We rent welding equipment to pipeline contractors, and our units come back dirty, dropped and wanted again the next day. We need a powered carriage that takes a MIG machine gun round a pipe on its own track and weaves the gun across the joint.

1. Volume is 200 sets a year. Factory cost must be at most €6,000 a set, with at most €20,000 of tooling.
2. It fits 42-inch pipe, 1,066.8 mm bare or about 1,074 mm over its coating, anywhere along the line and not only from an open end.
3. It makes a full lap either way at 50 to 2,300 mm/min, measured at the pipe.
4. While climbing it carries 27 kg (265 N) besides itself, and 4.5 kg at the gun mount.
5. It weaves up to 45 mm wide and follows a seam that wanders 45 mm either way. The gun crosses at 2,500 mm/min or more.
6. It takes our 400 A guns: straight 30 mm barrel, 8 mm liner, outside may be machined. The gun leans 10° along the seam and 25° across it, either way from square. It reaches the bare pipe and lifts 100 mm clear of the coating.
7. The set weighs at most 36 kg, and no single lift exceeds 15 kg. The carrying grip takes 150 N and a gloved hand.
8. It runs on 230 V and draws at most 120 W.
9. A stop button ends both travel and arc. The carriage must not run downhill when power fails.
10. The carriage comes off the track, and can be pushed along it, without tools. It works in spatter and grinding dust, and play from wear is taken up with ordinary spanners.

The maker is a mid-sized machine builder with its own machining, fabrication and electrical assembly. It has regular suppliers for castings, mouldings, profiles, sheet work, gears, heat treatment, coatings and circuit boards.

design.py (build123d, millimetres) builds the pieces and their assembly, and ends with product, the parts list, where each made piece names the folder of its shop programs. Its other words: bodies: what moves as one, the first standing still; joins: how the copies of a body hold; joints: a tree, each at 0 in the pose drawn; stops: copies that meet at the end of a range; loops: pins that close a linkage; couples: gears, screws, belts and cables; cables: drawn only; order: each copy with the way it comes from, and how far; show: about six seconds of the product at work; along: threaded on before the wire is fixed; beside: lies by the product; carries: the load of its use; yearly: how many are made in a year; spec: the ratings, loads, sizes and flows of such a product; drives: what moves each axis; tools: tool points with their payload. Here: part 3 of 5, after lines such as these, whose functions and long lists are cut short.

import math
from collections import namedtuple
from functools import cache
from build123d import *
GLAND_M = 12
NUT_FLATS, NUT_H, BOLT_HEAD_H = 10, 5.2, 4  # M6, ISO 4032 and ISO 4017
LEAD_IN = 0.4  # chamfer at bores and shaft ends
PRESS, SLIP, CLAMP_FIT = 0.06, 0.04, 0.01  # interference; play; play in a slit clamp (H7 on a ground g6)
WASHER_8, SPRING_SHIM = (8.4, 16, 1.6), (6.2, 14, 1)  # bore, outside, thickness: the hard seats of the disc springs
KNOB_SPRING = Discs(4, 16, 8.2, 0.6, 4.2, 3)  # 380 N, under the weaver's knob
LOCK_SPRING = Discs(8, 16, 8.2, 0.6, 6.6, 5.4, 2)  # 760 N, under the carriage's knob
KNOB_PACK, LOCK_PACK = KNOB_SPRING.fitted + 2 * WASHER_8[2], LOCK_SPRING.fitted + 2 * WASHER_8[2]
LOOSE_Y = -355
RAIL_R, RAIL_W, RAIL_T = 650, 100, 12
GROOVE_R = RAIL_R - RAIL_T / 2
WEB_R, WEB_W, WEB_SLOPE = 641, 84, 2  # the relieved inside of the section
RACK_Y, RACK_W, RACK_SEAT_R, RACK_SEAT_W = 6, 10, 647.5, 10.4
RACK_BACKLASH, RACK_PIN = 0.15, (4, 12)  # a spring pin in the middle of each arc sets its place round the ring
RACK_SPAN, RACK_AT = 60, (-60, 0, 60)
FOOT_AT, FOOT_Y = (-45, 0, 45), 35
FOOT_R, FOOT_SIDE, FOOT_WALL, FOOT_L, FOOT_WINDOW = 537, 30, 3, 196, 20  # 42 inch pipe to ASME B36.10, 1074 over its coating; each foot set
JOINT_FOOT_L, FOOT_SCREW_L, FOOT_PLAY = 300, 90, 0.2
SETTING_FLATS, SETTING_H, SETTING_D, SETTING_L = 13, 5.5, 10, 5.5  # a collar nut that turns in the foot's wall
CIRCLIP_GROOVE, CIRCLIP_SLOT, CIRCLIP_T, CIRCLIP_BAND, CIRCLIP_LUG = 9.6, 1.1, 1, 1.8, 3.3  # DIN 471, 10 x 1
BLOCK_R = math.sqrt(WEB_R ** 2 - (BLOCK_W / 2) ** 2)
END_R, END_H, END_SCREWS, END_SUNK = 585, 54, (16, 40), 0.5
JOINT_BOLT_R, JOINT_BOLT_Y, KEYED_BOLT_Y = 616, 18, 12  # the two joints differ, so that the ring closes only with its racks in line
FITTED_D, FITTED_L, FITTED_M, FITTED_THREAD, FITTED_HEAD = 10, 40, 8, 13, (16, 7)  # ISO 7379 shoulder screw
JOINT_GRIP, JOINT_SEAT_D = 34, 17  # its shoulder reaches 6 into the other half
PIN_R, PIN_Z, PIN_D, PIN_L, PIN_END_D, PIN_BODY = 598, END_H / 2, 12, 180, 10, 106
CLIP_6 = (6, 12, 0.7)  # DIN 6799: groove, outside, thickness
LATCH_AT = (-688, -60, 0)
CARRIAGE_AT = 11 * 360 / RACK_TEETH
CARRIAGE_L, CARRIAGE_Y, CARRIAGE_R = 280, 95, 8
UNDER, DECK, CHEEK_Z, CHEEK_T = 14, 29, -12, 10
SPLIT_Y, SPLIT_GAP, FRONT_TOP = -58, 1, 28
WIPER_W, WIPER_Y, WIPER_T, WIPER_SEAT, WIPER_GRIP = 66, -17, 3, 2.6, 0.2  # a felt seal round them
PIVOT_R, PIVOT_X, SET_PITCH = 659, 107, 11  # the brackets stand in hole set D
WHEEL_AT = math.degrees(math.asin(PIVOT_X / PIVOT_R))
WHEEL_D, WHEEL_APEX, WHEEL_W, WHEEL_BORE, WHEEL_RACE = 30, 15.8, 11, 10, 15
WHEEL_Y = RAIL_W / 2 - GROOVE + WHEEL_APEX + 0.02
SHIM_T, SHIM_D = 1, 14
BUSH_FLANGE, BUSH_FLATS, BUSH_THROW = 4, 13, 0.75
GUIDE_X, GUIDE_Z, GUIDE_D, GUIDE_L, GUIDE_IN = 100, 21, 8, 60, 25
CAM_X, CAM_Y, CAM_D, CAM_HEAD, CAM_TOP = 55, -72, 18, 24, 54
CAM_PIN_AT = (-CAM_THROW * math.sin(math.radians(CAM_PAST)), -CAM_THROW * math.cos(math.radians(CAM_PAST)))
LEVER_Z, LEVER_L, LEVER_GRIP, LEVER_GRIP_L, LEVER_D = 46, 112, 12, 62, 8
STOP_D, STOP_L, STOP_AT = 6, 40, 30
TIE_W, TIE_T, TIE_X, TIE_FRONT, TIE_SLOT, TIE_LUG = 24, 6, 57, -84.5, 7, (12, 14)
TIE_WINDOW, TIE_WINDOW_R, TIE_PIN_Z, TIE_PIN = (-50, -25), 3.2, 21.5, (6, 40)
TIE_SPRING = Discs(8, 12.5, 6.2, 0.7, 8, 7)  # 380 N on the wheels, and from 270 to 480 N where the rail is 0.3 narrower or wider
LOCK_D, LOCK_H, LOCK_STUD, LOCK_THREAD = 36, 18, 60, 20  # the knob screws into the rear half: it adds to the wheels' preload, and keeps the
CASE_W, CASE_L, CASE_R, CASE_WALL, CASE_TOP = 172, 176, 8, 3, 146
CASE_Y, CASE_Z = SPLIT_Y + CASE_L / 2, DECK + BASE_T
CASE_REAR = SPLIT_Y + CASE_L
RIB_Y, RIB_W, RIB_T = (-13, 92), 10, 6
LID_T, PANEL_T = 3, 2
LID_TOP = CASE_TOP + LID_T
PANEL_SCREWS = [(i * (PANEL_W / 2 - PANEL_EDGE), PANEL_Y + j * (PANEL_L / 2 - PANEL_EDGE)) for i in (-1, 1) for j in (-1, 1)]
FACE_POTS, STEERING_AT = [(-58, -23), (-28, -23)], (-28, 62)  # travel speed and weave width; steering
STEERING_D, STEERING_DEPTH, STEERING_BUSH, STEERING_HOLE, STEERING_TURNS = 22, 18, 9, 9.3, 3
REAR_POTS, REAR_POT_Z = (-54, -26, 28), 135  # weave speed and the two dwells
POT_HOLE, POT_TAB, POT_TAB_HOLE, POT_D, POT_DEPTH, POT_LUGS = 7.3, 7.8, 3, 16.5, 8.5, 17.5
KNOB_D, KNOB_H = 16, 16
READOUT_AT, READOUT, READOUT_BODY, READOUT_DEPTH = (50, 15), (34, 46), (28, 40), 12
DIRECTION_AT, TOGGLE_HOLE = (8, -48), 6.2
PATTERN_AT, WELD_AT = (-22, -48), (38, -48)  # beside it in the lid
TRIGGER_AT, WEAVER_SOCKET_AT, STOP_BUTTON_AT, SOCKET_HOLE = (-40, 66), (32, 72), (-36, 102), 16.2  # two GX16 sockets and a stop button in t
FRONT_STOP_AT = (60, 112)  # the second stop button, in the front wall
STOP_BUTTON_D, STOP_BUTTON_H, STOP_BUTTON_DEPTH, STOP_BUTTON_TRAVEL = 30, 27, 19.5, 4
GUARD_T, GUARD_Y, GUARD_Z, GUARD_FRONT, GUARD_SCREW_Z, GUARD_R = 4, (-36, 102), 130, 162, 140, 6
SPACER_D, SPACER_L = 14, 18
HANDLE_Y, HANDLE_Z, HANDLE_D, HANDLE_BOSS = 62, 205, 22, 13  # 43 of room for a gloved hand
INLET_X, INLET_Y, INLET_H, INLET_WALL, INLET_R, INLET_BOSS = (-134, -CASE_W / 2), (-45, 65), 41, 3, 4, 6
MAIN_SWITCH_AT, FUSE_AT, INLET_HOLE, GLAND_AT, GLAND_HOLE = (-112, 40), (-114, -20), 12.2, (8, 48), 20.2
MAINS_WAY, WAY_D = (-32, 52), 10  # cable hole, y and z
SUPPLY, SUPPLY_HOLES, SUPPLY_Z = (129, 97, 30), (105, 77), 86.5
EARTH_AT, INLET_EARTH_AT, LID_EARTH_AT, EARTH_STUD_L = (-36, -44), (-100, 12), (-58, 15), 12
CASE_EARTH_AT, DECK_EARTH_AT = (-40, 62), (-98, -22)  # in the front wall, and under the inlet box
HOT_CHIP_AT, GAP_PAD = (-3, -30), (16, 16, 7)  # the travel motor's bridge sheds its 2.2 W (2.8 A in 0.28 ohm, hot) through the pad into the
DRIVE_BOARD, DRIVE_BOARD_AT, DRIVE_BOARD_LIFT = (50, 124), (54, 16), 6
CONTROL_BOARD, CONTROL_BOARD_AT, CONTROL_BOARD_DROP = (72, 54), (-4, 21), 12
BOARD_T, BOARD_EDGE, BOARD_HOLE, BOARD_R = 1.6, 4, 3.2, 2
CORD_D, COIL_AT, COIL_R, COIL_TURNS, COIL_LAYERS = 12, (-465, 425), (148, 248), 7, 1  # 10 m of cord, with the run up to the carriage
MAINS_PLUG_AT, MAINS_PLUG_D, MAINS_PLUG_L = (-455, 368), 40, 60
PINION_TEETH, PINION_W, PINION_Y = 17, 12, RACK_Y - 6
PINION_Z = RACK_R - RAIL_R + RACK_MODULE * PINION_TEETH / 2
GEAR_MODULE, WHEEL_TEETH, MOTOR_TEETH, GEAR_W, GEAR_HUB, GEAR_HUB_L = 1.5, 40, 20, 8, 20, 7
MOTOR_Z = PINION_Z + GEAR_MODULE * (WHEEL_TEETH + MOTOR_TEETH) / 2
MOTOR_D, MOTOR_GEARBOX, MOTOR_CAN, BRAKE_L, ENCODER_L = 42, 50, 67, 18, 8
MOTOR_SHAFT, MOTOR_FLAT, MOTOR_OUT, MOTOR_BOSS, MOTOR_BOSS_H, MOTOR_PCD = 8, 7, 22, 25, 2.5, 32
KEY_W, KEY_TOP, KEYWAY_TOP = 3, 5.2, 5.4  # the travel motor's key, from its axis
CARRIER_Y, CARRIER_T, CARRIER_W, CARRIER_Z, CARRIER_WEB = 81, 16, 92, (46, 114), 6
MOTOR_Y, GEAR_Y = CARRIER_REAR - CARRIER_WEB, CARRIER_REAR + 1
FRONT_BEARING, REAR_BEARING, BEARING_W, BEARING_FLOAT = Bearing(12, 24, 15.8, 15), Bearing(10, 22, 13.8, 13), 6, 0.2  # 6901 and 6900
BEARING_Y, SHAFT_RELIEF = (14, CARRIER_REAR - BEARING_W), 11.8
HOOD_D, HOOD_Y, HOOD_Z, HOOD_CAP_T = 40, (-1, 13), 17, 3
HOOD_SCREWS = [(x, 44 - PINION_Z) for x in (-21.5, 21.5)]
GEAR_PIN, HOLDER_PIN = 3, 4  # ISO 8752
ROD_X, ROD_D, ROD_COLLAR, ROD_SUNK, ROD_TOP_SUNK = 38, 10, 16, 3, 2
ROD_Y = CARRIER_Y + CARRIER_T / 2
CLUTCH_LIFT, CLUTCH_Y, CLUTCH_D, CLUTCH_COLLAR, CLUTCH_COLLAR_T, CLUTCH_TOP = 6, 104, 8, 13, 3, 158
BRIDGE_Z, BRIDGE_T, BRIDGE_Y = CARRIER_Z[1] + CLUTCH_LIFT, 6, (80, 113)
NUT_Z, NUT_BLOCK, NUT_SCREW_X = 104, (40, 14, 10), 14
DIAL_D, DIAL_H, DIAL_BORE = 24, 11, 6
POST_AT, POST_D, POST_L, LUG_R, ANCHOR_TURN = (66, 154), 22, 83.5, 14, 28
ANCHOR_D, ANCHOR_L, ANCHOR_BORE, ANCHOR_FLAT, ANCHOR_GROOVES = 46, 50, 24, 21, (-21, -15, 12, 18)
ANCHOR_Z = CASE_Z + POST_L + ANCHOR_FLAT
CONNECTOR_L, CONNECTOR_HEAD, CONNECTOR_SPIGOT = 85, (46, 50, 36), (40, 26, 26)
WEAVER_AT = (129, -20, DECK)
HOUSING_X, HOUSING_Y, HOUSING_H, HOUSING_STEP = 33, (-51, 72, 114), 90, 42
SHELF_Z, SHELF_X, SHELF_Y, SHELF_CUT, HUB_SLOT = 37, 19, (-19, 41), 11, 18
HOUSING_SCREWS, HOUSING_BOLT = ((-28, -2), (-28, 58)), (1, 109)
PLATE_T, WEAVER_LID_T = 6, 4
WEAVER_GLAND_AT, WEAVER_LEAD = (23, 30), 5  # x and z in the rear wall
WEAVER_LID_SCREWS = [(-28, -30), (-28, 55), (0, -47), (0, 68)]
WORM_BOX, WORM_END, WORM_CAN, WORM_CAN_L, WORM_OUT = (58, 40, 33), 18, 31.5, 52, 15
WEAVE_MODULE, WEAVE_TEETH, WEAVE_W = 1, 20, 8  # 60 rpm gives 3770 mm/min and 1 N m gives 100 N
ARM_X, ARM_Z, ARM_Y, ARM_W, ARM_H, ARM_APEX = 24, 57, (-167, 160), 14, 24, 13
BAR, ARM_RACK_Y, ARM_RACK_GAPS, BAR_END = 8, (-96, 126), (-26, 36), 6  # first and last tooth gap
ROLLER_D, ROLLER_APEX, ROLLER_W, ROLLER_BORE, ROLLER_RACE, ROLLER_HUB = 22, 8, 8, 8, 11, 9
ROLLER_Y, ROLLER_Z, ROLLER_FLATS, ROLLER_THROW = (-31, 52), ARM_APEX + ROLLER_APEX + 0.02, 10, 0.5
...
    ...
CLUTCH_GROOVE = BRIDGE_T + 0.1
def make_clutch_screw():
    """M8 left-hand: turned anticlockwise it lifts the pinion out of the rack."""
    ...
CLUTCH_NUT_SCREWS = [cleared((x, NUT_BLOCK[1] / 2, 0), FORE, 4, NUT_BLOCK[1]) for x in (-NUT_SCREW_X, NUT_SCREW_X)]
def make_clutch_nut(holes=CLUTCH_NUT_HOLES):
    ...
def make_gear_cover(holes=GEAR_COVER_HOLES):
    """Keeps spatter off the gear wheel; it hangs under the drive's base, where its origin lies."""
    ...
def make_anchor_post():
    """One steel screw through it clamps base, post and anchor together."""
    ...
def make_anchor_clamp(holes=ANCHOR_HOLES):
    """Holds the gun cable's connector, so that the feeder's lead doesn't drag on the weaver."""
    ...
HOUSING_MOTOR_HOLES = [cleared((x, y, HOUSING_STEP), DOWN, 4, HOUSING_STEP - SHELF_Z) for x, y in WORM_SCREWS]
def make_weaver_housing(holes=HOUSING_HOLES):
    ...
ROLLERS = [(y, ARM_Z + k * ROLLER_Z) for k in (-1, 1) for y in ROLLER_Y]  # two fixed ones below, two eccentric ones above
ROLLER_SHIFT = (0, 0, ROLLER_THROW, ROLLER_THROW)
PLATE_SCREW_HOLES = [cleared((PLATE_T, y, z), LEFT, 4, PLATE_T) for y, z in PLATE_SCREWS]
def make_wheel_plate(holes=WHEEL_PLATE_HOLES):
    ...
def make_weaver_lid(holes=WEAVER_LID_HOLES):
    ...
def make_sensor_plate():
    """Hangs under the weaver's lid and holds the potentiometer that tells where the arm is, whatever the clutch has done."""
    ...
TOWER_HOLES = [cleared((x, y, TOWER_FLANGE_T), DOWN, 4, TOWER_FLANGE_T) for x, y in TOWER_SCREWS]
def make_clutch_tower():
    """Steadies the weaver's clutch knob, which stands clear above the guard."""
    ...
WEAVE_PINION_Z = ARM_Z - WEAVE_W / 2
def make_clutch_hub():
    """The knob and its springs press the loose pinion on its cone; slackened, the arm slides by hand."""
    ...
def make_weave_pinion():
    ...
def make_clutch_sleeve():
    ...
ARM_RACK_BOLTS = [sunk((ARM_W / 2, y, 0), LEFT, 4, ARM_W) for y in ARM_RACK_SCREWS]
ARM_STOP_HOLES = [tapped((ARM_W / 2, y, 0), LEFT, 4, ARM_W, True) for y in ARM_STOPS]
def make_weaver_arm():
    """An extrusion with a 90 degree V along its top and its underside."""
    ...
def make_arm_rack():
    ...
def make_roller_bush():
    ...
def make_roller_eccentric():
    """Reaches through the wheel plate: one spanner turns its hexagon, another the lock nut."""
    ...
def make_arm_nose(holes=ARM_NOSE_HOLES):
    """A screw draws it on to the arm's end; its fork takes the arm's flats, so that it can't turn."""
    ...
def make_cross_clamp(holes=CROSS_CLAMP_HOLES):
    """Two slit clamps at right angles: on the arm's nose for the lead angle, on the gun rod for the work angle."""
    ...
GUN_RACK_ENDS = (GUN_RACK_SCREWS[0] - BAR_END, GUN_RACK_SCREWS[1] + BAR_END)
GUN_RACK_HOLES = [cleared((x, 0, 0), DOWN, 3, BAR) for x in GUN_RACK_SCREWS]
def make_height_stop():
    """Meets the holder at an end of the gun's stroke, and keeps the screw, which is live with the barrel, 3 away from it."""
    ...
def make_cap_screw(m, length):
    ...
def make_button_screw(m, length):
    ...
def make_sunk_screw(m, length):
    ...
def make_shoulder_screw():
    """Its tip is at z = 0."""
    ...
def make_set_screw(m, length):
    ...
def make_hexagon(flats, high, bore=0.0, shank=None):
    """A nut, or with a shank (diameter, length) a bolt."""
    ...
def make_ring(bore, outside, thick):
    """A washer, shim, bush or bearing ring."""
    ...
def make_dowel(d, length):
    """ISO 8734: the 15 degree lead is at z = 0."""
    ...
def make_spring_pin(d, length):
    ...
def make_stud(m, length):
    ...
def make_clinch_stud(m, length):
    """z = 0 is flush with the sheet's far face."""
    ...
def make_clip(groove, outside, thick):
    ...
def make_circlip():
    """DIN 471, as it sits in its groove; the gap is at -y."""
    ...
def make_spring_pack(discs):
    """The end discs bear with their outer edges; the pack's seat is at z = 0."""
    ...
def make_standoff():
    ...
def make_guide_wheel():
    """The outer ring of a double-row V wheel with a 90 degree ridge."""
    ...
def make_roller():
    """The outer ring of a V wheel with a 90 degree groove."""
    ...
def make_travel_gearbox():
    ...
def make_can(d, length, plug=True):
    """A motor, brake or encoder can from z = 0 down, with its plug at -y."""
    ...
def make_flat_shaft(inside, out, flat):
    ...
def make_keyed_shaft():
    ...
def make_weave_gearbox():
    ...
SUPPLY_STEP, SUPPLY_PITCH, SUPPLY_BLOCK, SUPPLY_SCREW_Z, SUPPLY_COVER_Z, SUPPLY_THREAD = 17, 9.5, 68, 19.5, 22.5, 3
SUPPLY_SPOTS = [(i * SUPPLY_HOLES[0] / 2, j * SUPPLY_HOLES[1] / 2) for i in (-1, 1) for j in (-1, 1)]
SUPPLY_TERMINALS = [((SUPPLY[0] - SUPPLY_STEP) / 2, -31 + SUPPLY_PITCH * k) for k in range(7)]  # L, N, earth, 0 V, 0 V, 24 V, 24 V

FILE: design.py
def make_power_supply():
    long, wide, high = SUPPLY
    with BuildPart() as supply:
        Box(long, wide, SUPPLY_THREAD, align=LOW)
        with Locations((-SUPPLY_STEP / 2, 0, 0)):
            Box(long - SUPPLY_STEP, wide, high, align=LOW)
        with Locations((*SUPPLY_TERMINALS[3], 0)):
            Box(SUPPLY_STEP, SUPPLY_BLOCK, SUPPLY_SCREW_Z - 2.5, align=LOW)
        with Locations(*SUPPLY_TERMINALS):
            Cylinder(3.3, SUPPLY_SCREW_Z, align=LOW)
        with Locations((*SUPPLY_TERMINALS[3], 0)):  # barriers
            with GridLocations(0, SUPPLY_PITCH, 1, len(SUPPLY_TERMINALS) + 1):
                Box(SUPPLY_STEP, 1.5, SUPPLY_COVER_Z, align=LOW)
        with Locations((-SUPPLY_STEP / 2, 0, high)):  # vents
            with GridLocations(48, 10, 2, 8):
                Box(40, 4, 2, mode=Mode.SUBTRACT)
        with Locations(*SUPPLY_SPOTS):
            Cylinder(1.5, SUPPLY_THREAD, align=LOW, mode=Mode.SUBTRACT)
    return supply.part


def make_terminal_cover():
    """Clips on the barriers; the wires leave between them."""
    with BuildPart() as cover:
        with Locations((*SUPPLY_TERMINALS[3], SUPPLY_COVER_Z)):
            Box(SUPPLY_STEP, SUPPLY_BLOCK, 1.2, align=LOW)
    return cover.part


POT_TAGS = [(POT_LUGS, y, -3.5) for y in (-5, 0, 5)]


def make_potentiometer():
    """Seats behind its panel on z = 0; the lugs point to +x, the tab stands at +y."""
    with BuildPart() as pot:
        revolve(half_section(steps(-POT_DEPTH, (POT_D, 0), (7, 7), ends=(0.8, 0.3))), Axis.Z)
        with Locations((POT_LUGS / 2 - 2.5, 0, -2.6)):
            Box(POT_LUGS - 5, 14, 1.4)
        with Locations(*[(POT_LUGS / 2, y, z) for x, y, z in POT_TAGS]):
            Box(POT_LUGS, 2.2, 0.5)
        with Locations((0, POT_TAB, 0.5)):
            Box(2.4, 0.9, 2)
        with Locations((0, 0, -1.5)):
            Cylinder(3.05, 9, align=LOW, mode=Mode.SUBTRACT)
    return pot.part


STEERING_TAGS = [(STEERING_D / 2 + 2.5, 0, z) for z in (-5, -10, -15)]


def make_steering_potentiometer():
    """Seats behind its panel on z = 0; the tags point to +x, the tab stands at +y."""
    with BuildPart() as pot:
        revolve(half_section(steps(-STEERING_DEPTH, (STEERING_D, 0), (STEERING_BUSH, 7), ends=(0.8, 0.3))), Axis.Z)
        with Locations(*STEERING_TAGS):
            Box(4, 2.2, 0.5, align=(Align.MAX, Align.CENTER, Align.CENTER))
        with Locations((0, POT_TAB, 0.5)):
            Box(2.4, 0.9, 2)
        with Locations((0, 0, -1.5)):
            Cylinder(3.05, 9, align=LOW, mode=Mode.SUBTRACT)
    return pot.part


def make_potentiometer_shaft():
    with BuildPart() as shaft:
        revolve(half_section(steps(-1.4, (6, 18))), Axis.Z)
        with Locations((0, -6.5, 18)):
            Box(10, 10, 9, align=HIGH, mode=Mode.SUBTRACT)
    return shaft.part


def make_sensor_pinion():
    """Pushed on the potentiometer's shaft, whose seat is at z = 0."""
    with BuildPart() as pinion:
        extrude(Pos(0, 0, SENSOR_Z - WEAVE_PINION_Z - WEAVE_W) * gear_outline(WEAVE_MODULE, WEAVE_TEETH), WEAVE_W, dir=UP)
        add(make_potentiometer_shaft(), mode=Mode.SUBTRACT)
    return pinion.part


def make_control_knob():
    """A push-on pointer knob; z = 0 is the potentiometer's seat."""
    with BuildPart() as knob:
        with Locations((0, 0, 4)):
            Cone(KNOB_D / 2, KNOB_D / 2 - 2, KNOB_H, align=LOW)
            with BuildSketch(Plane.XY.offset(4)):
                Polygon((-3, 3), (3, 3), (0.8, KNOB_D / 2 + 2), (-0.8, KNOB_D / 2 + 2), align=None)
        extrude(amount=KNOB_H - 2)
        with Locations((0, 0, 4)):
            Cylinder(6.2, 3.2, align=LOW, mode=Mode.SUBTRACT)
        add(make_potentiometer_shaft(), mode=Mode.SUBTRACT)
    return knob.part


def make_toggle_switch(bush, case, lever, tags):
    """Seats behind its panel on z = 0: bush (diameter, length), case (x, y, depth), lever (diameter, length), tags (length, places)."""
    with BuildPart() as switch:
        Box(*case, align=HIGH)
        Cylinder(bush[0] / 2, bush[1], align=LOW)
        with Locations((0, 0, bush[1])):
            Cone(0.35 * lever[0], lever[0] / 2, lever[1], align=LOW)
        fillet(switch.edges().group_by(Axis.Z)[-1], 0.3 * lever[0])
        with Locations(*[(x, y, -case[2]) for x, y in tags[1]]):
            Box(0.8, bush[0] / 3, tags[0], align=HIGH)
    return switch.part


SMALL_TOGGLE = ((6, 9), (13.2, 7.9, 9.7), (3, 10.5), (4.2, [(-4.7, 0), (0, 0), (4.7, 0)]))
MAIN_TOGGLE = ((12, 10), (29, 19, 18), (6, 15), (6, [(x, y) for x in (-9.5, 9.5) for y in (-5, 5)]))
FUSE_DEPTH = 24


def make_fuse_holder():
    """Its flange seats on the panel at z = 0."""
    with BuildPart() as holder:
        revolve(half_section(steps(-FUSE_DEPTH, (10.5, -10), (12, 0), (15, 2), (12.5, 8), ends=(0.5, 1))), Axis.Z)
        with Locations((-3, 0, -FUSE_DEPTH), (3, 0, -FUSE_DEPTH)):
            Box(0.6, 3, 5, align=HIGH)
        with Locations((0, 0, 8)):
            Box(9, 1.2, 2, mode=Mode.SUBTRACT)
    return holder.part


GLAND_L = 19


def make_cable_gland(m, thread_l, flats, cord):
    with BuildPart() as gland:
        add(make_hexagon(flats, 5, shank=(m, thread_l)))
        revolve(half_section(steps(5, (m + 2, GLAND_L), ends=(0, 3))), Axis.Z)
        Cylinder(cord / 2, 40, mode=Mode.SUBTRACT)
    return gland.part


STOP_TAGS = [(x, 0, -STOP_BUTTON_DEPTH) for x in (-3, 3)]


def make_stop_switch():
    """Its collar seats on the wall at z = 0."""
    with BuildPart() as switch:
        revolve(half_section(steps(3 - STOP_BUTTON_DEPTH, (15, -9), (16, 0), (24, 10), ends=(0.5, 1.5))), Axis.Z)
        with Locations(*STOP_TAGS):
            Box(0.6, 2.8, 3, align=LOW)
        Cylinder(6.05, 10, align=LOW, mode=Mode.SUBTRACT)
    return switch.part


def make_stop_button():
    with BuildPart() as button:
        revolve(half_section(steps(STOP_BUTTON_TRAVEL, (12, 10 + STOP_BUTTON_TRAVEL + 1), (STOP_BUTTON_D, STOP_BUTTON_H), ends=(0, 0))), Axis.Z)
        fillet(button.edges().group_by(Axis.Z)[-1], 6)
    return button.part


def make_mains_plug():
    """CEE 7/7: a nose 36.8 x 17.5, two pins 4.8 x 19 that stand 19 apart, and channels for the earth clips."""
    with BuildPart() as plug:
        revolve(half_section([(18.4, 0), (18.4, 17.5), (MAINS_PLUG_D / 2, 17.5), (MAINS_PLUG_D / 2, 32), (11, 50), (9, MAINS_PLUG_L)]), Axis.Z)
        with Locations((0, -20, 0), (0, 20, 0)):
            Box(9, 9, 17.5, align=LOW, mode=Mode.SUBTRACT)
        with Locations((-9.5, 0, 0), (9.5, 0, 0)):
            Cylinder(2.4, 19, align=HIGH)
    return plug.part


def make_grommet(wall):
    with BuildPart() as grommet:
        revolve(half_section(steps(-wall - 1.5, (13, -wall), (WAY_D, 0), (13, 1.5)), steps(-wall - 1.5, (7, 1.5), inside=True)), Axis.Z)
    return grommet.part


def make_readout():
    """A four-digit LED readout that snaps into the face."""
    with BuildPart() as readout:
        with BuildSketch():
            RectangleRounded(*READOUT, 2)
        extrude(amount=3)
        with Locations((0, 0, 3)):
            Box(READOUT[0] - 9, READOUT[1] - 10, 1, mode=Mode.SUBTRACT)
        Box(*READOUT_BODY, READOUT_DEPTH, align=HIGH)
        with BuildSketch(Plane.XZ):  # barbs
            for side in (-1, 1):
                edge = side * READOUT_BODY[0] / 2
                Polygon(*[(edge, -PANEL_T), (edge, -PANEL_T - 4), (edge + side * 0.75, -PANEL_T)][::side], align=None)
        extrude(amount=6, both=True)
    return readout.part


SOCKET_PINS = 14


def make_panel_socket(pins):
    with BuildPart() as socket_:
        revolve(half_section(steps(-11, (16, 0), (19, 2), (15.5, 8))), Axis.Z)
        with Locations(*[(x, y, -SOCKET_PINS) for x, y in pins]):
            Cylinder(1.2, 3, align=LOW)
    return socket_.part


TRIGGER_PINS, WEAVER_PINS = [(-3, 0), (3, 0)], [(0, 0), *[(4 * math.cos(k * math.pi / 3), 4 * math.sin(k * math.pi / 3)) for k in range(6)]]
PLUG_END, ELBOW_END = 38, (-20, 0, 19)


def make_trigger_plug():
    with BuildPart() as plug:
        revolve(half_section(steps(2.5, (18.5, 13), (15, 30), (12, PLUG_END))), Axis.Z)
        Cylinder(15.5 / 2, 8, align=LOW, mode=Mode.SUBTRACT)
    return plug.part


def make_weaver_plug():
    with BuildPart() as plug:
        revolve(half_section(steps(2.5, (18.5, 13), (15, 26), ends=(LEAD_IN, 2))), Axis.Z)
        with Locations(Location(ELBOW_END, (0, 90, 0))):
            Cylinder(5, -ELBOW_END[0], align=LOW)
        Cylinder(15.5 / 2, 8, align=LOW, mode=Mode.SUBTRACT)
    return plug.part


def make_gap_pad():
    with BuildPart() as pad:
        Box(*GAP_PAD, align=LOW)
    return pad.part


TERMINAL_T, TERMINAL_END = 0.8, (15, 0, 2.2)


def make_ring_terminal():
    with BuildPart() as terminal:
        with BuildSketch():
            Circle(4)
            between(0, 8, -2, 2)
            Circle(2.15, mode=Mode.SUBTRACT)
        extrude(amount=TERMINAL_T)
        with Locations(Location(TERMINAL_END, (0, 90, 0))):
            Cylinder(TERMINAL_END[2], 8, align=HIGH)
    return terminal.part


# ---------------------------------------------------------------- knobs and levers
def flutes(d, count, start, length):
    """Cuts a knob's finger flutes."""
    with Locations((0, 0, start)):
        with PolarLocations(d / 2 + 0.6, count, 180 / count):
            Cylinder(1.3, length, align=LOW, mode=Mode.SUBTRACT)


def make_dial():
    """A fluted knob with a set screw at +x."""
    with BuildPart() as dial:
        revolve(half_section(steps(0, (DIAL_D, DIAL_H), ends=(LEAD_IN, 1))), Axis.Z)
        flutes(DIAL_D, 14, 0, DIAL_H)
        Cylinder(DIAL_BORE / 2, DIAL_H - 2.5, align=LOW, mode=Mode.SUBTRACT)
        with Locations(Location((0, 0, 4), (0, 90, 0))):
            Cylinder(2, DIAL_D, align=LOW, mode=Mode.SUBTRACT)
    return dial.part


def make_knurled_screw(m, length, d, high, collar):
    with BuildPart() as screw:
        revolve(half_section(steps(-length, (m, 0), (2 * m, collar), (d, high), ends=(0.1 * m, 1))), Axis.Z)
        flutes(d, d // 2, collar, high)
    return screw.part


def make_star_knob():
    with BuildPart() as knob:
        with BuildSketch(Plane.XY.offset(STAR_H / 2)) as star:
            Circle(STAR_D / 4 + 1)
            with PolarLocations(STAR_D / 4, 5):
                SlotOverall(STAR_D / 2, 10)
            fillet([v for v in star.vertices() if math.hypot(v.X, v.Y) < STAR_D / 4 + 2], 4)
        extrude(amount=STAR_H / 2)
        chamfer(knob.faces().sort_by(Axis.Z)[-1].edges(), 1.5)
        Cylinder(9, STAR_H / 2, align=LOW)
        Cylinder(4, STAR_IN + 3, align=LOW, mode=Mode.SUBTRACT)
    return knob.part


WING_L, LEVER_STUD = 50, 30


def make_wing_screw():
    with BuildPart() as screw:
        revolve(half_section([(2.4, -WING_L), (3, 0.6 - WING_L), (3, 0), (6.5, 0), (5.5, 8)]), Axis.Z)
        with BuildSketch(Plane.XZ):
            for side in (-1, 1):
                with Locations((side * 11, 11.5)):
                    Circle(5.5)
                Polygon(*[(side * 3, 1.5), (side * 6, 1.5), (side * 14, 7), (side * 7, 15), (side * 3, 7)][::side], align=None)
        extrude(amount=1.65, both=True)
    return screw.part


def make_clamping_lever():
    with BuildPart() as lever:
        for x, z, wide, thick in ((0, 16, 11, 9), (19, 19, 10, 7.5), (41, 24, 11.5, 8), (63, 29, 12.5, 7.5)):
            with BuildSketch(Plane((x, 0, z), x_dir=BACK, z_dir=RIGHT)):
                Ellipse(wide / 2, thick / 2)
        loft()
        revolve(half_section([(2.4, -LEVER_STUD), (3, 0.6 - LEVER_STUD), (3, 0), (6.5, 0), (6.5, 6), (9.2, 6), (8.2, 22.5), (6.8, 24)]), Axis.Z)
    return lever.part


def make_latch_body():
    with BuildPart() as latch:
        with BuildSketch():
            between(-13, 13, -52, 38, 6)
            with Locations((0, END_H / 2), (0, -END_H / 2)):
                Circle(PIN_END_D / 2 + 0.3, mode=Mode.SUBTRACT)
        extrude(amount=14)
        with Locations((0, 0, 14)):
            Box(20, 34, 16, mode=Mode.SUBTRACT)
        with Locations(Location((0, -52, 7), (90, 0, 0))):  # the adjusting screw and its T handle
            Cylinder(4, 20, align=LOW)
        with Locations(Location((0, -72, 7), (0, 90, 0))):
            Cylinder(7, 60)
        with Locations(Location((0, -76, 7), (90, 0, 0))):
            Cylinder(6.5, 38, align=LOW)
        for y, d, long in ((36, 8, 50), (8, 5, 34), (-10, 5, 34), (-42, 5, 34)):  # the lever's pivot and the links' rivets
            with Locations(Location((0, y - d / 2, 7), (0, 90, 0))):
                Cylinder(d / 2, long)
    return latch.part


def make_latch_grip():
    with BuildPart() as grip:
        with BuildSketch():
            between(-12, 12, 38, 82, 5)
        extrude(amount=14)
        fillet(grip.faces().sort_by(Axis.Z)[-1].edges(), 3)
    return grip.part


# ---------------------------------------------------------------- welding gun: origin in the middle of its holder
def make_gun_barrel():
    with BuildPart() as barrel:
        revolve(half_section(steps(GUN_Z[0], (GUN_D, GUN_Z[1]), ends=(2, LEAD_IN))), Axis.Z)
        with BuildSketch(Plane.XZ.offset(-GUN_FLAT)):  # seat of the rack
            between(-GUN_D / 2, GUN_D / 2, GUN_RACK_ENDS[0] - 1, GUN_RACK_ENDS[1] + 1)
        extrude(amount=-2, mode=Mode.SUBTRACT)
        with Locations(*[Location((0, GUN_FLAT, z), (90, 0, 0)) for z in GUN_RACK_SCREWS]):
            Cylinder(1.5, 5.5, align=LOW, mode=Mode.SUBTRACT)
        Cylinder(4, 2 * GUN_Z[1], mode=Mode.SUBTRACT)  # liner for wire and gas
    return barrel.part


def make_gun_nozzle():
    with BuildPart() as nozzle:
        revolve(half_section([(9.5, GUN_TIP), (12, GUN_TIP + 14), (12, GUN_Z[0])], [(8, GUN_TIP), (10, GUN_TIP + 14), (10, GUN_Z[0] - 8), (3.5, GUN_Z[0] - 8),
                                                                                     (3.5, GUN_TIP + 2), (0.7, GUN_TIP + 2), (0.7, GUN_Z[0])]), Axis.Z)
    return nozzle.part


def along_boot(angle):
    return Location((BOOT_R, 0, BOOT_STRAIGHT)) * Rot(0, angle, 0) * Pos(-BOOT_R, 0, 0)


def make_gun_boot():
    """The rubber sleeve that bends the cable away from the gun."""
    with BuildPart() as boot:
        with BuildSketch() as ring:
            Circle(BOOT_D / 2)
            Circle(GUN_CABLE / 2 + 0.1, mode=Mode.SUBTRACT)
        extrude(amount=BOOT_STRAIGHT)
        revolve(Pos(0, 0, BOOT_STRAIGHT) * ring.sketch, Axis((BOOT_R, 0, BOOT_STRAIGHT), BACK), BOOT_BEND)
    return boot.part


def make_boot_tie():
    """A cable tie round the boot, its head at -x."""
    with BuildPart() as tie:
        add(Pos(0, 0, -BOOT_TIE_W / 2) * make_ring(BOOT_D - 0.4, BOOT_D + 2 * BOOT_TIE_T, BOOT_TIE_W))
        with Locations((-BOOT_D / 2, 0, 0)):
            Box(*BOOT_TIE_HEAD, align=(Align.MAX, Align.CENTER, Align.CENTER))
    return tie.part


def make_gun_connector():
    """The gun cable's end: the cable enters at the side, the feeder's lead at the head."""
    at, d, out = CONNECTOR_SPIGOT
    with BuildPart() as connector:
        revolve(half_section(steps(-ANCHOR_L / 2, (ANCHOR_BORE - 0.1, ANCHOR_L / 2), (ANCHOR_BORE + 6, CONNECTOR_L), ends=(1, 0))), Axis.Z)
        with Locations(Location((0, 0, at), (0, 90, 0))):
            Cylinder(d / 2, out, align=LOW)
        with Locations((0, 0, CONNECTOR_L - 22)):  # union nut
            add(make_hexagon(ANCHOR_BORE + 10, 14))
    return connector.part


def make_connector_head():
    wide, long, high = CONNECTOR_HEAD
    with BuildPart() as head:
        with BuildSketch(Plane.XY.offset(CONNECTOR_L)):
            RectangleRounded(wide, high, 5)
        extrude(amount=long)
        with Locations((0, 0, CONNECTOR_L + long)):
            Cylinder(9, 14, align=LOW)
        with Locations(Location((wide / 2, 0, CONNECTOR_L + 12), (0, 90, 0))):  # bolt for the current lead's lug
            add(make_hexagon(17, 7))
        with BuildSketch(Plane.XY.offset(CONNECTOR_L + long / 2)):  # seam of its two shells
            Rectangle(2 * wide, 2 * high)
            RectangleRounded(wide - 2, high - 2, 4, mode=Mode.SUBTRACT)
        extrude(amount=1, mode=Mode.SUBTRACT)
    return head.part


# ================================================================ places
ON_X, ON_LEFT, ON_Y, ON_FORE, OVER = Rot(0, 90, 0), Rot(0, -90, 0), Rot(-90, 0, 0), Rot(90, 0, 0), Rot(180, 0, 0)  # where a piece's z points

RINGS = [Pos(0, 0, 0), Pos(0, LOOSE_Y, 0)]  # to close the ring, the loose half is turned over about x
RAILS = [RINGS[0], RINGS[1] * Rot(0, 0, 180)]
ENDS = [ring * Rot(0, 0, turn) * Pos(PIN_R, 0, 0) for ring in RINGS for turn in (0, 180)]
SPOKES = [ring * Rot(0, a, 0) for ring in RINGS for a in FOOT_AT]
FEET = [spoke * Pos(0, 0, FOOT_R) for spoke in SPOKES]
JOINT_FEET = [ring * Pos(FOOT_R, 0, END_SCREWS[0]) * ON_X for ring in RINGS]
SETTINGS = [foot * Pos(0, y, FOOT_SIDE) for foot in FEET + JOINT_FEET for y in (-FOOT_Y, FOOT_Y)]
JOINT_BOLTS = [end * Pos(*joint_seats(bolt_y)[0], JOINT_GRIP - FITTED_THREAD)  # while the ring is open they are kept in the far ends of their threads
               for end, bolt_y in zip(ENDS, 2 * (JOINT_BOLT_Y, KEYED_BOLT_Y))]
RACK_PINS = [rail * Rot(0, a, 0) * Pos(0, RACK_Y, WEB_R) for rail in RAILS for a in RACK_AT]

TRACTOR = RINGS[0] * Rot(0, CARRIAGE_AT, 0) * Pos(0, 0, RAIL_R)
CORNERS = [(RINGS[0] * Rot(0, CARRIAGE_AT + i * WHEEL_AT, 0), j) for j in (1, -1) for i in (-1, 1)]  # two fixed wheels behind, two adjustable ones in front
BRACKETS = [spoke * Pos(0, j * (CARRIAGE_Y - CHEEK_T), PIVOT_R) * Rot(0, 0, 90 + 90 * j) for spoke, j in CORNERS]
AXLES = [spoke * Pos(0, j * WHEEL_Y, GROOVE_R - WHEEL_W / 2) for spoke, j in CORNERS]
WHEELS = AXLES[:2] + [axle * Pos(-BUSH_THROW, 0, 0) for axle in AXLES[2:]]
TIE = TRACTOR * Pos(TIE_X, 0, UNDER)  # with the cam open its spring draws it back by 1
TIE_SEAT = TRACTOR * Pos(TIE_X, TIE_WINDOW[0], TIE_PIN_Z) * ON_Y
CAM = TRACTOR * Pos(CAM_X, CAM_Y, FRONT_TOP)
LOCK = TRACTOR * Pos(0, -CARRIAGE_Y - LOCK_PACK, GUIDE_Z) * ON_FORE

BASE, CASE, LID, FACE = [TRACTOR * Pos(0, 0, z) for z in (DECK, CASE_Z, CASE_TOP, LID_TOP)]
CARRIER = TRACTOR * Pos(0, CARRIER_Y, PINION_Z)
TUBE = TRACTOR * Pos(0, 0, PINION_Z)
HOOD_CAP = TUBE * Pos(0, HOOD_Y[0], 0) * ON_FORE
BEARINGS = [TUBE * Pos(0, y, 0) * ON_Y for y in BEARING_Y]
PINION = TRACTOR * Pos(0, PINION_Y, PINION_Z) * ON_Y * Rot(0, 0, 90)
MOTOR = TRACTOR * Pos(0, MOTOR_Y, MOTOR_Z) * ON_Y
MOTOR_PARTS = [MOTOR * Pos(0, 0, -z) for z in (MOTOR_GEARBOX, MOTOR_GEARBOX + MOTOR_CAN, MOTOR_GEARBOX + MOTOR_CAN + BRAKE_L)]
ROTOR = MOTOR * Rot(0, 0, 90 + 180 / MOTOR_TEETH)
BRIDGE = TRACTOR * Pos(0, 0, BRIDGE_Z)
CLUTCH, NUT = BRIDGE * Pos(0, CLUTCH_Y, 0), TRACTOR * Pos(0, CLUTCH_Y, NUT_Z)
POWER = TRACTOR * Plane((RIB_T - CASE_W / 2, sum(RIB_Y) / 2, SUPPLY_Z), FORE, RIGHT).location
DRIVE_PCB = CASE * Pos(*DRIVE_BOARD_AT, DRIVE_BOARD_LIFT)
CONTROL_PCB = FACE * Pos(*CONTROL_BOARD_AT, -CONTROL_BOARD_DROP) * OVER
REAR_WALL = lambda x, z: TRACTOR * Plane((x, CASE_REAR - CASE_WALL, z), LEFT, BACK).location
POTS = [FACE * Pos(x, y, 0) for x, y in FACE_POTS] + [REAR_WALL(x, REAR_POT_Z) for x in REAR_POTS]
POT_PANELS = [PANEL_T] * len(FACE_POTS) + [CASE_WALL] * len(REAR_POTS)
STEERING = FACE * Pos(*STEERING_AT, 0)
TOGGLES = [LID * Pos(*at, 0) for at in (DIRECTION_AT, PATTERN_AT, WELD_AT)]
TRIGGER, WEAVER_SOCKET, STOP_BUTTON = [REAR_WALL(*at) * Pos(0, 0, CASE_WALL) for at in (TRIGGER_AT, WEAVER_SOCKET_AT, STOP_BUTTON_AT)]
FRONT_STOP = TRACTOR * Plane((FRONT_STOP_AT[0], SPLIT_Y, FRONT_STOP_AT[1]), RIGHT, FORE).location

MAIN_SWITCH, FUSE = BASE * Pos(*MAIN_SWITCH_AT, INLET_H - INLET_WALL), BASE * Pos(*FUSE_AT, INLET_H)
GLAND = TRACTOR * Pos(INLET_X[0], *GLAND_AT) * ON_LEFT
EARTHS = [CASE * Pos(*EARTH_AT, 0) * Rot(0, 0, 180), BASE * Pos(*DECK_EARTH_AT, 0) * Rot(0, 0, 90),  # two on screws, three on studs
          BASE * Pos(*INLET_EARTH_AT, INLET_H - INLET_WALL) * OVER * Rot(0, 0, 180), LID * Pos(*LID_EARTH_AT, 0) * OVER * Rot(0, 0, 90),
          TRACTOR * Plane((CASE_EARTH_AT[0], SPLIT_Y + CASE_WALL, CASE_EARTH_AT[1]), LEFT, BACK).location]
GUARD_X = (-CASE_W / 2 - SPACER_L - GUARD_T, CASE_W / 2)
ANCHOR = TRACTOR * Pos(*POST_AT, ANCHOR_Z) * Rot(0, 0, -ANCHOR_TURN) * ON_Y

WEAVER = TRACTOR * Pos(*WEAVER_AT)
WORM = WEAVER * Pos(0, 0, SHELF_Z)
WORM_MOTOR = WORM * Plane((0, WORM_BOX[0] - WORM_END, -WORM_BOX[2] / 2), UP, FORE).location
WEAVER_GLAND = WEAVER * Pos(WEAVER_GLAND_AT[0], HOUSING_Y[2], WEAVER_GLAND_AT[1]) * ON_Y
SENSOR = WEAVER * Pos(0, SENSOR_Y, SENSOR_Z) * Rot(0, 180, 0)
STAR = WEAVER * Pos(0, 0, STAR_Z)
PLATE, TOWER = WEAVER * Pos(HOUSING_X, 0, 0), WEAVER * Pos(0, 0, HOUSING_H + WEAVER_LID_T)
ROLLER_SEATS = [WEAVER * Plane((HOUSING_X - ROLLER_FLANGE, y, z), BACK, LEFT).location for y, z in ROLLERS]
ROLLER_AXLES = [seat * Pos(shift, 0, ROLLER_HUB) for seat, shift in zip(ROLLER_SEATS, ROLLER_SHIFT)]
ARM = WEAVER * Pos(ARM_X, 0, ARM_Z)
CLAMP = ARM * Pos(0, ARM_Y[0] - NOSE_COLLAR_L - CLAMP_SIDE / 2, 0) * Rot(0, LEAD_ANGLE, 0)
GUN = CLAMP * Pos(GUN_X, 0, GUN_ROD_Z)
GUN_RACK = GUN * Plane((0, GUN_FLAT + BAR, 0), UP, BACK).location
HEIGHT = GUN * Pos(0, HEIGHT_Y, 0) * ON_X
HEIGHT_STOPS = seats(GUN_RACK, GUN_RACK_HOLES)
DIALS = [FACE * Pos(0, CLUTCH_Y, 1), HEIGHT * Pos(0, 0, HOLDER_REAR[1] + 0.5)]
BOOT = GUN * Pos(0, 0, GUN_Z[1]) * Rot(0, 0, BOOT_TURN)
MAINS_PLUG = Pos(*MAINS_PLUG_AT, MAINS_PLUG_D / 2) * ON_LEFT
LARGE_WASHER_4, LOCK_WASHER_4, NUT_4 = (4.3, 12, 1), (4.1, 7.6, 0.9), (7, 3.2, 4)  # ISO 7093, DIN 127, ISO 4032

if __name__ == "__main__":
    cap, button, countersunk, grub = [cache(make) for make in (make_cap_screw, make_button_screw, make_sunk_screw, make_set_screw)]
    hexagon, ring, dowel, clip = [cache(make) for make in (make_hexagon, make_ring, make_dowel, make_clip)]
    rack, foot_block, foot, joint_foot, end_block = make_rack(), make_foot_block(), make_foot(), make_joint_foot(), make_end_block()
    joint_pin, joint_bolt, bracket, wheel, roller = make_joint_pin(), make_shoulder_screw(), make_wheel_bracket(), make_guide_wheel(), make_roller()
    wheel_bush, wheel_eccentric, roller_bush, roller_eccentric = make_wheel_bush(), make_wheel_eccentric(), make_roller_bush(), make_roller_eccentric()
    guide_rod, guard, spacer, standoff, dial = make_guide_rod(), make_guard_plate(), make_spacer(), make_standoff(), make_dial()
    pot, pot_shaft, knob, toggle = make_potentiometer(), make_potentiometer_shaft(), make_control_knob(), make_toggle_switch(*SMALL_TOGGLE)
    terminal, earth_stud = make_ring_terminal(), make_clinch_stud(4, EARTH_STUD_L)
    keyed_end_block, setting_nut, circlip, rack_pin = make_keyed_end_block(), make_setting_nut(), make_circlip(), make_spring_pin(*RACK_PIN)
    height_stop, three_turn_pot, stop_switch, stop_button = make_height_stop(), make_steering_potentiometer(), make_stop_switch(), make_stop_button()
    assembly = Compound(children=[
        RAILS[0] * make_half_ring(),  # Half ring-1
        RAILS[1] * make_loose_half_ring(),  # Loose half ring-1
        *[rail * Pos(0, RACK_Y, 0) * Rot(0, a, 0) * ON_FORE * rack for rail in RAILS for a in RACK_AT],  # Rack
        *[place * button(4, 12) for rail in RAILS for place in seats(rail, RAIL_RACK_HOLES)],  # Rack screw
        *[place * rack_pin for place in RACK_PINS],  # Rack pin
        *[spoke * Pos(0, 0, BLOCK_R) * foot_block for spoke in SPOKES],  # Foot block
        *[place * countersunk(6, FOOT_SCREW_L) for half in RINGS for place in seats(half, RAIL_FOOT_HOLES)],  # Foot screw
        *[place * foot for place in FEET],  # Foot
        *[place * joint_foot for place in JOINT_FEET],  # Joint foot
        *[place * countersunk(6, FOOT_SCREW_L) for half in RINGS for place in seats(half, RAIL_END_HOLES[1, END_SCREWS[0]], END_SUNK)],  # Joint foot screw
        *[place * setting_nut for place in SETTINGS],  # Setting nut
        *[place * Pos(0, 0, SETTING_H) * hexagon(NUT_FLATS, NUT_H, 6) for place in SETTINGS],  # Lock nut
        *[place * Pos(0, 0, SETTING_GROOVE - CIRCLIP_T) * circlip for place in SETTINGS],  # Foot circlip
        *[end * end_block for end in ENDS[::2]],  # End block
        *[end * keyed_end_block for end in ENDS[1::2]],  # Keyed end block
        *[place * countersunk(6, 25) for half in RINGS for key in RAIL_END_HOLES if key != (1, END_SCREWS[0]) for place in seats(half, RAIL_END_HOLES[key], END_SUNK)],  # End screw
        *[place * joint_bolt for place in JOINT_BOLTS],  # Joint bolt
        *[end * Pos(0, 0, PIN_Z) * ON_Y * joint_pin for end in ENDS],  # Joint pin
        *[end * Pos(0, 0, PIN_Z + (PIN_D - SLIP) / 2 + 16) * grub(5, 16) for end in ENDS],  # Pin set screw
        Pos(*LATCH_AT) * make_latch_body(),  # Draw latch-1
        Pos(*LATCH_AT) * make_latch_grip(),  # Latch grip-1

        TRACTOR * make_rear_half(),  # Rear half-1
        TRACTOR * make_front_half(),  # Front half-1
        *[TRACTOR * Pos(x, SPLIT_Y + GUIDE_IN, GUIDE_Z) * ON_FORE * dowel(GUIDE_D, GUIDE_L) for x in (-GUIDE_X, GUIDE_X)],  # Guide pin
        *[place * bracket for place in BRACKETS],  # Wheel bracket
        *[place * Pos(0, -CHEEK_T, 0) * ON_FORE * button(6, 20) for place in BRACKETS],  # Bracket screw
        *[place * wheel for place in WHEELS],  # Guide wheel
        *[place * ring(WHEEL_BORE, WHEEL_RACE, WHEEL_W) for place in WHEELS],  # Guide wheel race
        *[place * wheel_bush for place in WHEELS[:2]],  # Wheel bush
        *[place * wheel_eccentric for place in WHEELS[2:]],  # Wheel eccentric
        *[place * Pos(0, 0, WHEEL_W) * ring(6, SHIM_D, SHIM_T) for place in AXLES],  # Wheel shim
        *[place * Pos(0, 0, -BUSH_FLANGE) * OVER * hexagon(NUT_FLATS, BOLT_HEAD_H, 0, (6, 30)) for place in AXLES],  # Wheel bolt
        TIE * make_tie_bar(),  # Tie bar-1
        TIE_SEAT * ring(*SPRING_SHIM),  # Tie shim-1
        TIE_SEAT * Pos(0, 0, SPRING_SHIM[2]) * make_spring_pack(TIE_SPRING),  # Tie spring-1
        TRACTOR * Pos(TIE_X, SPLIT_Y + TIE_PIN[1], TIE_PIN_Z) * ON_FORE * dowel(*TIE_PIN),  # Tie pin-1
        CAM * make_cam(),  # Cam-1
        CAM * Pos(0, 0, LEVER_Z - FRONT_TOP) * ON_LEFT * make_cam_lever(),  # Cam lever-1
        CAM * Pos(-CAM_HEAD / 2, 0, LEVER_Z - FRONT_TOP) * ON_LEFT * hexagon(*LEVER_NUT),  # Lever nut-1
        CAM * Pos(*CAM_PIN_AT, CAM_FOOT) * OVER * ring(*LARGE_WASHER_4),  # Cam washer-1
        CAM * Pos(*CAM_PIN_AT, CAM_FOOT - LARGE_WASHER_4[2]) * OVER * button(4, 8),  # Cam screw-1
        *[TRACTOR * Pos(x, y, UNDER) * dowel(STOP_D, STOP_L) for x, y in CAM_STOPS],  # Cam stop
        LOCK * make_knurled_screw(8, LOCK_STUD, LOCK_D, LOCK_H, 4),  # Adjusting knob-1
        *[place * Pos(0, 0, z) * ring(*WASHER_8) for place, pack in ((LOCK, LOCK_PACK), (STAR, KNOB_PACK)) for z in (-WASHER_8[2], -pack)],  # Knob washer
        LOCK * Pos(0, 0, WASHER_8[2] - LOCK_PACK) * make_spring_pack(LOCK_SPRING),  # Lock spring-1
        STAR * Pos(0, 0, WASHER_8[2] - KNOB_PACK) * make_spring_pack(KNOB_SPRING),  # Knob spring-1
        BASE * Pos(0, 0, -WIPER_SEAT) * make_wiper(),  # Wiper-1

        BASE * make_drive_base(),  # Drive base-1
        *[place * cap(6, 16) for place in seats(TRACTOR, BASE_BOLTS)],  # Base bolt
        CASE * make_drive_case(),  # Drive case-1
        *[place * countersunk(4, 16) for place in seats(BASE, BASE_CASE_HOLES)],  # Case screw
        *[CASE * Pos(x, ROD_Y, 0) * guide_rod for x in (-ROD_X, ROD_X)],  # Guide rod
        *[place * countersunk(5, 16) for place in seats(BASE, BASE_ROD_HOLES)],  # Rod screw
        CARRIER * make_carrier(),  # Carrier-1
        TUBE * make_bearing_tube(),  # Bearing tube-1
        *[place * cap(5, 25) for place in seats(CARRIER, CARRIER_TUBE_HOLES)],  # Tube screw
        HOOD_CAP * make_hood_cap(),  # Hood cap-1
        *[HOOD_CAP * Pos(x, z, HOOD_CAP_T) * button(3, 8) for x, z in HOOD_SCREWS],  # Hood screw
        BEARINGS[0] * ring(FRONT_BEARING.race + 0.1, FRONT_BEARING.outside, BEARING_W),  # Front bearing outer ring-1
        BEARINGS[0] * ring(FRONT_BEARING.bore, FRONT_BEARING.race, BEARING_W),  # Front bearing inner ring-1
        BEARINGS[1] * ring(REAR_BEARING.race + 0.1, REAR_BEARING.outside, BEARING_W),  # Bearing outer ring-1
        BEARINGS[1] * ring(REAR_BEARING.bore, REAR_BEARING.race, BEARING_W),  # Bearing inner ring-1
        PINION * make_pinion_shaft(),  # Pinion shaft-1
        PINION * Pos(0, 0, GEAR_Y - PINION_Y) * make_gear_wheel(),  # Gear wheel-1
        PINION * Pos(-GEAR_HUB / 2, 0, SHAFT_PIN_Z) * ON_X * make_spring_pin(GEAR_PIN, GEAR_HUB),  # Gear pin-1
        MOTOR * make_travel_gearbox(),  # Travel gearbox-1
        MOTOR_PARTS[0] * make_can(MOTOR_D, MOTOR_CAN),  # Travel motor-1
        MOTOR_PARTS[1] * make_can(MOTOR_D, BRAKE_L),  # Travel brake-1
        MOTOR_PARTS[2] * make_can(MOTOR_D - 4, ENCODER_L),  # Travel encoder-1
        ROTOR * make_keyed_shaft(),  # Travel output shaft-1
        *[place * countersunk(4, 12) for place in seats(CARRIER, CARRIER_MOTOR_HOLES)],  # Travel motor screw
        ROTOR * Pos(0, 0, GEAR_Y - MOTOR_Y) * make_motor_gear(),  # Motor gear-1
        ROTOR * Pos(KEY_TOP + 4, 0, MOTOR_OUT - GEAR_HUB_L / 2) * ON_X * grub(4, 4),  # Gear set screw-1
        NUT * make_clutch_nut(),  # Clutch nut-1
        *[place * button(4, 25) for place in seats(NUT, CLUTCH_NUT_SCREWS)],  # Clutch nut screw
        BRIDGE * make_clutch_bridge(),  # Clutch bridge-1
        *[place * cap(5, 12) for place in seats(BRIDGE, BRIDGE_ROD_HOLES)],  # Bridge screw
        CLUTCH * make_clutch_screw(),  # Clutch screw-1
        CLUTCH * Pos(0, 0, CLUTCH_GROOVE) * clip(*CLIP_6),  # Clutch clip-1
        *[place * dial for place in DIALS],  # Dial knob
        *[place * Pos((DIAL_BORE - SLIP) / 2 + 8, 0, 4) * ON_X * grub(4, 8) for place in DIALS],  # Dial set screw
        BASE * make_gear_cover(),  # Gear cover-1
        *[place * cap(4, 16) for place in seats(BASE, BASE_COVER_HOLES)],  # Cover screw

        POWER * make_power_supply(),  # Power supply-1
        POWER * make_terminal_cover(),  # Terminal cover-1
        *[place * countersunk(3, 8) for place in seats(CASE, CASE_SUPPLY_HOLES)],  # Supply screw
        *[place * terminal for place in EARTHS],  # Earth terminal
        *[place * Pos(0, 0, TERMINAL_T) * ring(*LOCK_WASHER_4) for place in EARTHS],  # Earth lock washer
        *[place * Pos(0, 0, TERMINAL_T + LOCK_WASHER_4[2]) * button(4, 8) for place in EARTHS[:2]],  # Earth screw
        *[place * Pos(0, 0, -wall) * earth_stud for place, wall in zip(EARTHS[2:], (INLET_WALL, LID_T, CASE_WALL))],  # Earth stud
        *[place * Pos(0, 0, TERMINAL_T + LOCK_WASHER_4[2]) * hexagon(*NUT_4) for place in EARTHS[2:]],  # Earth nut
        DRIVE_PCB * Pos(*HOT_CHIP_AT, -DRIVE_BOARD_LIFT) * make_gap_pad(),  # Gap pad-1
        *[CASE * Pos(x, y, 0) * standoff for x, y in corners(DRIVE_BOARD, DRIVE_BOARD_AT)],  # Board standoff
        DRIVE_PCB * make_drive_board(),  # Drive board-1
        *[FACE * Pos(x, y, 0) * OVER * ring(3, 4.2, CONTROL_BOARD_DROP) for x, y in corners(CONTROL_BOARD, CONTROL_BOARD_AT)],  # Lid standoff
        CONTROL_PCB * make_control_board(),  # Control board-1
        *[board * Pos(x, y, BOARD_T) * button(3, 6) for board, size in ((DRIVE_PCB, DRIVE_BOARD), (CONTROL_PCB, CONTROL_BOARD)) for x, y in corners(size)],  # Board screw
        LID * make_case_lid(),  # Case lid-1
        *[place * button(4, 12) for place in seats(LID, LID_CASE_HOLES)],  # Lid screw
        FACE * make_control_face(),  # Control face-1
        *[FACE * Pos(x, y, PANEL_T) * button(3, 6) for x, y in PANEL_SCREWS],  # Face screw
        FACE * Pos(*READOUT_AT, PANEL_T) * make_readout(),  # Readout-1
        *[place * pot for place in POTS],  # Potentiometer
        *[place * pot_shaft for place in POTS],  # Potentiometer shaft
        *[place * Pos(0, 0, panel) * hexagon(10, 2, 7) for place, panel in zip(POTS, POT_PANELS)],  # Potentiometer nut
        STEERING * three_turn_pot,  # Steering potentiometer-1
        STEERING * pot_shaft,  # Steering shaft-1
        STEERING * Pos(0, 0, PANEL_T) * hexagon(12, 1.8, STEERING_BUSH),  # Steering nut-1
        *[place * knob for place in (*POTS, STEERING)],  # Control knob
        TOGGLES[0] * toggle,  # Direction switch-1
        TOGGLES[1] * toggle,  # Pattern switch-1
        TOGGLES[2] * toggle,  # Weld switch-1
        *[place * Pos(0, 0, LID_T) * hexagon(8, 2, 6) for place in TOGGLES],  # Switch nut
        TRIGGER * make_panel_socket(TRIGGER_PINS),  # Trigger socket-1
        WEAVER_SOCKET * make_panel_socket(WEAVER_PINS),  # Weaver socket-1
        *[place * stop_switch for place in (STOP_BUTTON, FRONT_STOP)],  # Stop switch
        *[place * stop_button for place in (STOP_BUTTON, FRONT_STOP)],  # Stop button
        *[place * Pos(0, 0, -CASE_WALL) * OVER * hexagon(19, 3, 16) for place in (TRIGGER, WEAVER_SOCKET, STOP_BUTTON, FRONT_STOP)],  # Socket nut
        TRIGGER * make_trigger_plug(),  # Trigger plug-1
        WEAVER_SOCKET * make_weaver_plug(),  # Weaver plug-1
        BASE * make_inlet_box(),  # Inlet box-1
        *[place * cap(4, 16) for place in seats(TRACTOR, INLET_BOLTS)],  # Inlet bolt
        MAIN_SWITCH * make_toggle_switch(*MAIN_TOGGLE),  # Main switch-1
        MAIN_SWITCH * Pos(0, 0, INLET_WALL) * hexagon(14, 2.5, 12),  # Main switch nut-1
        FUSE * make_fuse_holder(),  # Fuse holder-1
        FUSE * Pos(0, 0, -INLET_WALL) * OVER * hexagon(14, 2.5, 12),  # Fuse holder nut-1
        MAINS_PLUG * make_mains_plug(),  # Mains plug-1
        GLAND * make_cable_gland(20, 9, 24, CORD_D),  # Cord gland-1
        GLAND * Pos(0, 0, -INLET_WALL) * OVER * hexagon(24, 5, 20),  # Gland nut-1
        TRACTOR * Pos(CASE_WALL - CASE_W / 2, *MAINS_WAY) * ON_X * make_grommet(CASE_WALL + INLET_WALL),  # Mains grommet-1
        *[TRACTOR * Plane((x, 0, 0), BACK, RIGHT).location * guard for x in GUARD_X],  # Guard plate
        *[TRACTOR * Pos(-CASE_W / 2, y, GUARD_SCREW_Z) * ON_LEFT * spacer for y in RIB_Y],  # Guard spacer
        *[TRACTOR * Pos(GUARD_X[0], y, GUARD_SCREW_Z) * ON_LEFT * button(5, 30) for y in RIB_Y],  # Long guard screw
        *[TRACTOR * Pos(GUARD_X[1] + GUARD_T, y, GUARD_SCREW_Z) * ON_X * button(5, 10) for y in RIB_Y],  # Guard screw
        TRACTOR * Pos(GUARD_X[0] + GUARD_T, HANDLE_Y, HANDLE_Z) * ON_X * make_handle(),  # Handle-1
        *[TRACTOR * Pos(x, HANDLE_Y, HANDLE_Z) * way * button(6, 16) for x, way in ((GUARD_X[0], ON_LEFT), (GUARD_X[1] + GUARD_T, ON_X))],  # Handle screw

        CASE * Pos(*POST_AT, 0) * make_anchor_post(),  # Anchor post-1
        BASE * Pos(*POST_AT, 0) * OVER * cap(8, 100),  # Post screw-1
        ANCHOR * make_anchor_clamp(),  # Anchor clamp-1
        ANCHOR * ON_LEFT * Pos(0, 0, (ANCHOR_BORE - 0.1) / 2 + 16) * make_knurled_screw(6, 16, 20, 10, 3),  # Anchor screw-1
        ANCHOR * make_gun_connector(),  # Gun connector-1
        ANCHOR * make_connector_head(),  # Connector head-1

        WEAVER * make_weaver_housing(),  # Weaver housing-1
        *[place * cap(5, 20) for place in seats(TRACTOR, WEAVER_BOLTS)],  # Weaver bolt
        WEAVER * Pos(*HOUSING_BOLT, HOUSING_STEP) * cap(5, 50),  # Long weaver bolt-1
        WEAVER_GLAND * make_cable_gland(GLAND_M, 8, 15, WEAVER_LEAD),  # Weaver gland-1
        WORM * make_weave_gearbox(),  # Weave gearbox-1
        WORM_MOTOR * make_can(WORM_CAN, WORM_CAN_L, False),  # Weave motor-1
        WORM_MOTOR * Pos(0, 0, -WORM_CAN_L) * make_can(WORM_CAN, ENCODER_L),  # Weave encoder-1
        WORM * make_flat_shaft(WORM_BOX[2] - 3, WORM_OUT, WORM_OUT - 3),  # Weave output shaft-1
        *[place * cap(4, 10) for place in seats(WEAVER, HOUSING_MOTOR_HOLES)],  # Weave motor screw
        WEAVER * Pos(0, 0, HUB_Z) * make_clutch_hub(),  # Clutch hub-1
        WEAVER * Pos(MOTOR_FLAT - MOTOR_SHAFT / 2 + 5, 0, HUB_SCREW_Z) * ON_X * grub(4, 5),  # Hub set screw-1
        WEAVER * Pos(0, 0, WEAVE_PINION_Z) * make_weave_pinion(),  # Weave pinion-1
        WEAVER * Pos(0, 0, WEAVE_PINION_Z + WEAVE_W) * make_clutch_sleeve(),  # Clutch sleeve-1
        STAR * Pos(0, 0, STAR_IN) * make_stud(8, STUD_L),  # Clutch stud-1
        STAR * make_star_knob(),  # Star knob-1
        WEAVER * Pos(0, 0, HOUSING_H) * make_weaver_lid(),  # Weaver lid-1
        *[TOWER * Pos(x, y, 0) * button(4, 12) for x, y in WEAVER_LID_SCREWS],  # Weaver lid screw
        *[TOWER * Pos(x, y, 0) * OVER * ring(3, 4.2, SENSOR_POST_L) for x, y in SENSOR_POSTS],  # Sensor standoff
        WEAVER * Pos(0, 0, SENSOR_Z - SENSOR_PLATE_T) * make_sensor_plate(),  # Sensor plate-1
        *[WEAVER * Pos(x, y, SENSOR_Z - SENSOR_PLATE_T) * OVER * button(3, 6) for x, y in SENSOR_POSTS],  # Sensor screw
        SENSOR * three_turn_pot,  # Arm potentiometer-1
        SENSOR * pot_shaft,  # Sensor shaft-1
        SENSOR * Pos(0, 0, SENSOR_PLATE_T) * hexagon(12, 1.8, STEERING_BUSH),  # Sensor nut-1
        SENSOR * make_sensor_pinion(),  # Sensor pinion-1
        TOWER * make_clutch_tower(),  # Clutch tower-1
        TOWER * Pos(0, 0, TOWER_H - TOWER_BUSH_L) * ring(SLEEVE_D, TOWER_BUSH, TOWER_BUSH_L),  # Tower bush-1
        *[place * cap(4, 10) for place in seats(TOWER, TOWER_HOLES)],  # Tower screw
        PLATE * make_wheel_plate(),  # Wheel plate-1
        *[place * button(4, 16) for place in seats(PLATE, PLATE_SCREW_HOLES)],  # Plate screw

        *[place * Pos(0, 0, ROLLER_HUB / 2) * roller for place in ROLLER_SEATS],  # Arm wheel
        *[place * ring(ROLLER_BORE, ROLLER_RACE, ROLLER_HUB) for place in ROLLER_SEATS],  # Arm wheel race
        *[place * roller_bush for place in ROLLER_SEATS[:2]],  # Roller bush
        *[place * roller_eccentric for place in ROLLER_SEATS[2:]],  # Roller eccentric
        *[place * Pos(ROLLER_THROW, 0, -ROLLER_FLANGE - PLATE_T) * OVER * hexagon(*LEVER_NUT) for place in ROLLER_SEATS[2:]],  # Eccentric nut
        *[place * ring(*LARGE_WASHER_4) for place in ROLLER_AXLES],  # Roller washer
        *[place * Pos(0, 0, LARGE_WASHER_4[2]) * button(4, 20) for place in ROLLER_AXLES],  # Roller screw
        ARM * make_weaver_arm(),  # Weaver arm-1
        ARM * Plane((-ARM_W / 2 - BAR, 0, 0), BACK, LEFT).location * make_arm_rack(),  # Arm rack-1
        *[place * countersunk(4, 20) for place in seats(ARM, ARM_RACK_BOLTS)],  # Arm rack screw
        *[place * cap(4, 10) for place in seats(ARM, ARM_STOP_HOLES)],  # Arm stop
        ARM * Pos(0, ARM_Y[0], 0) * ON_Y * make_arm_nose(),  # Arm nose-1
        ARM * Pos(0, ARM_Y[0] - NOSE_L, 0) * ON_FORE * button(8, 55),  # Nose screw-1

        CLAMP * make_cross_clamp(),  # Cross clamp-1
        CLAMP * Pos(-CLAMP_SIDE / 2, 0, -WING_AT) * ON_LEFT * spacer,  # Clamp spacer-1
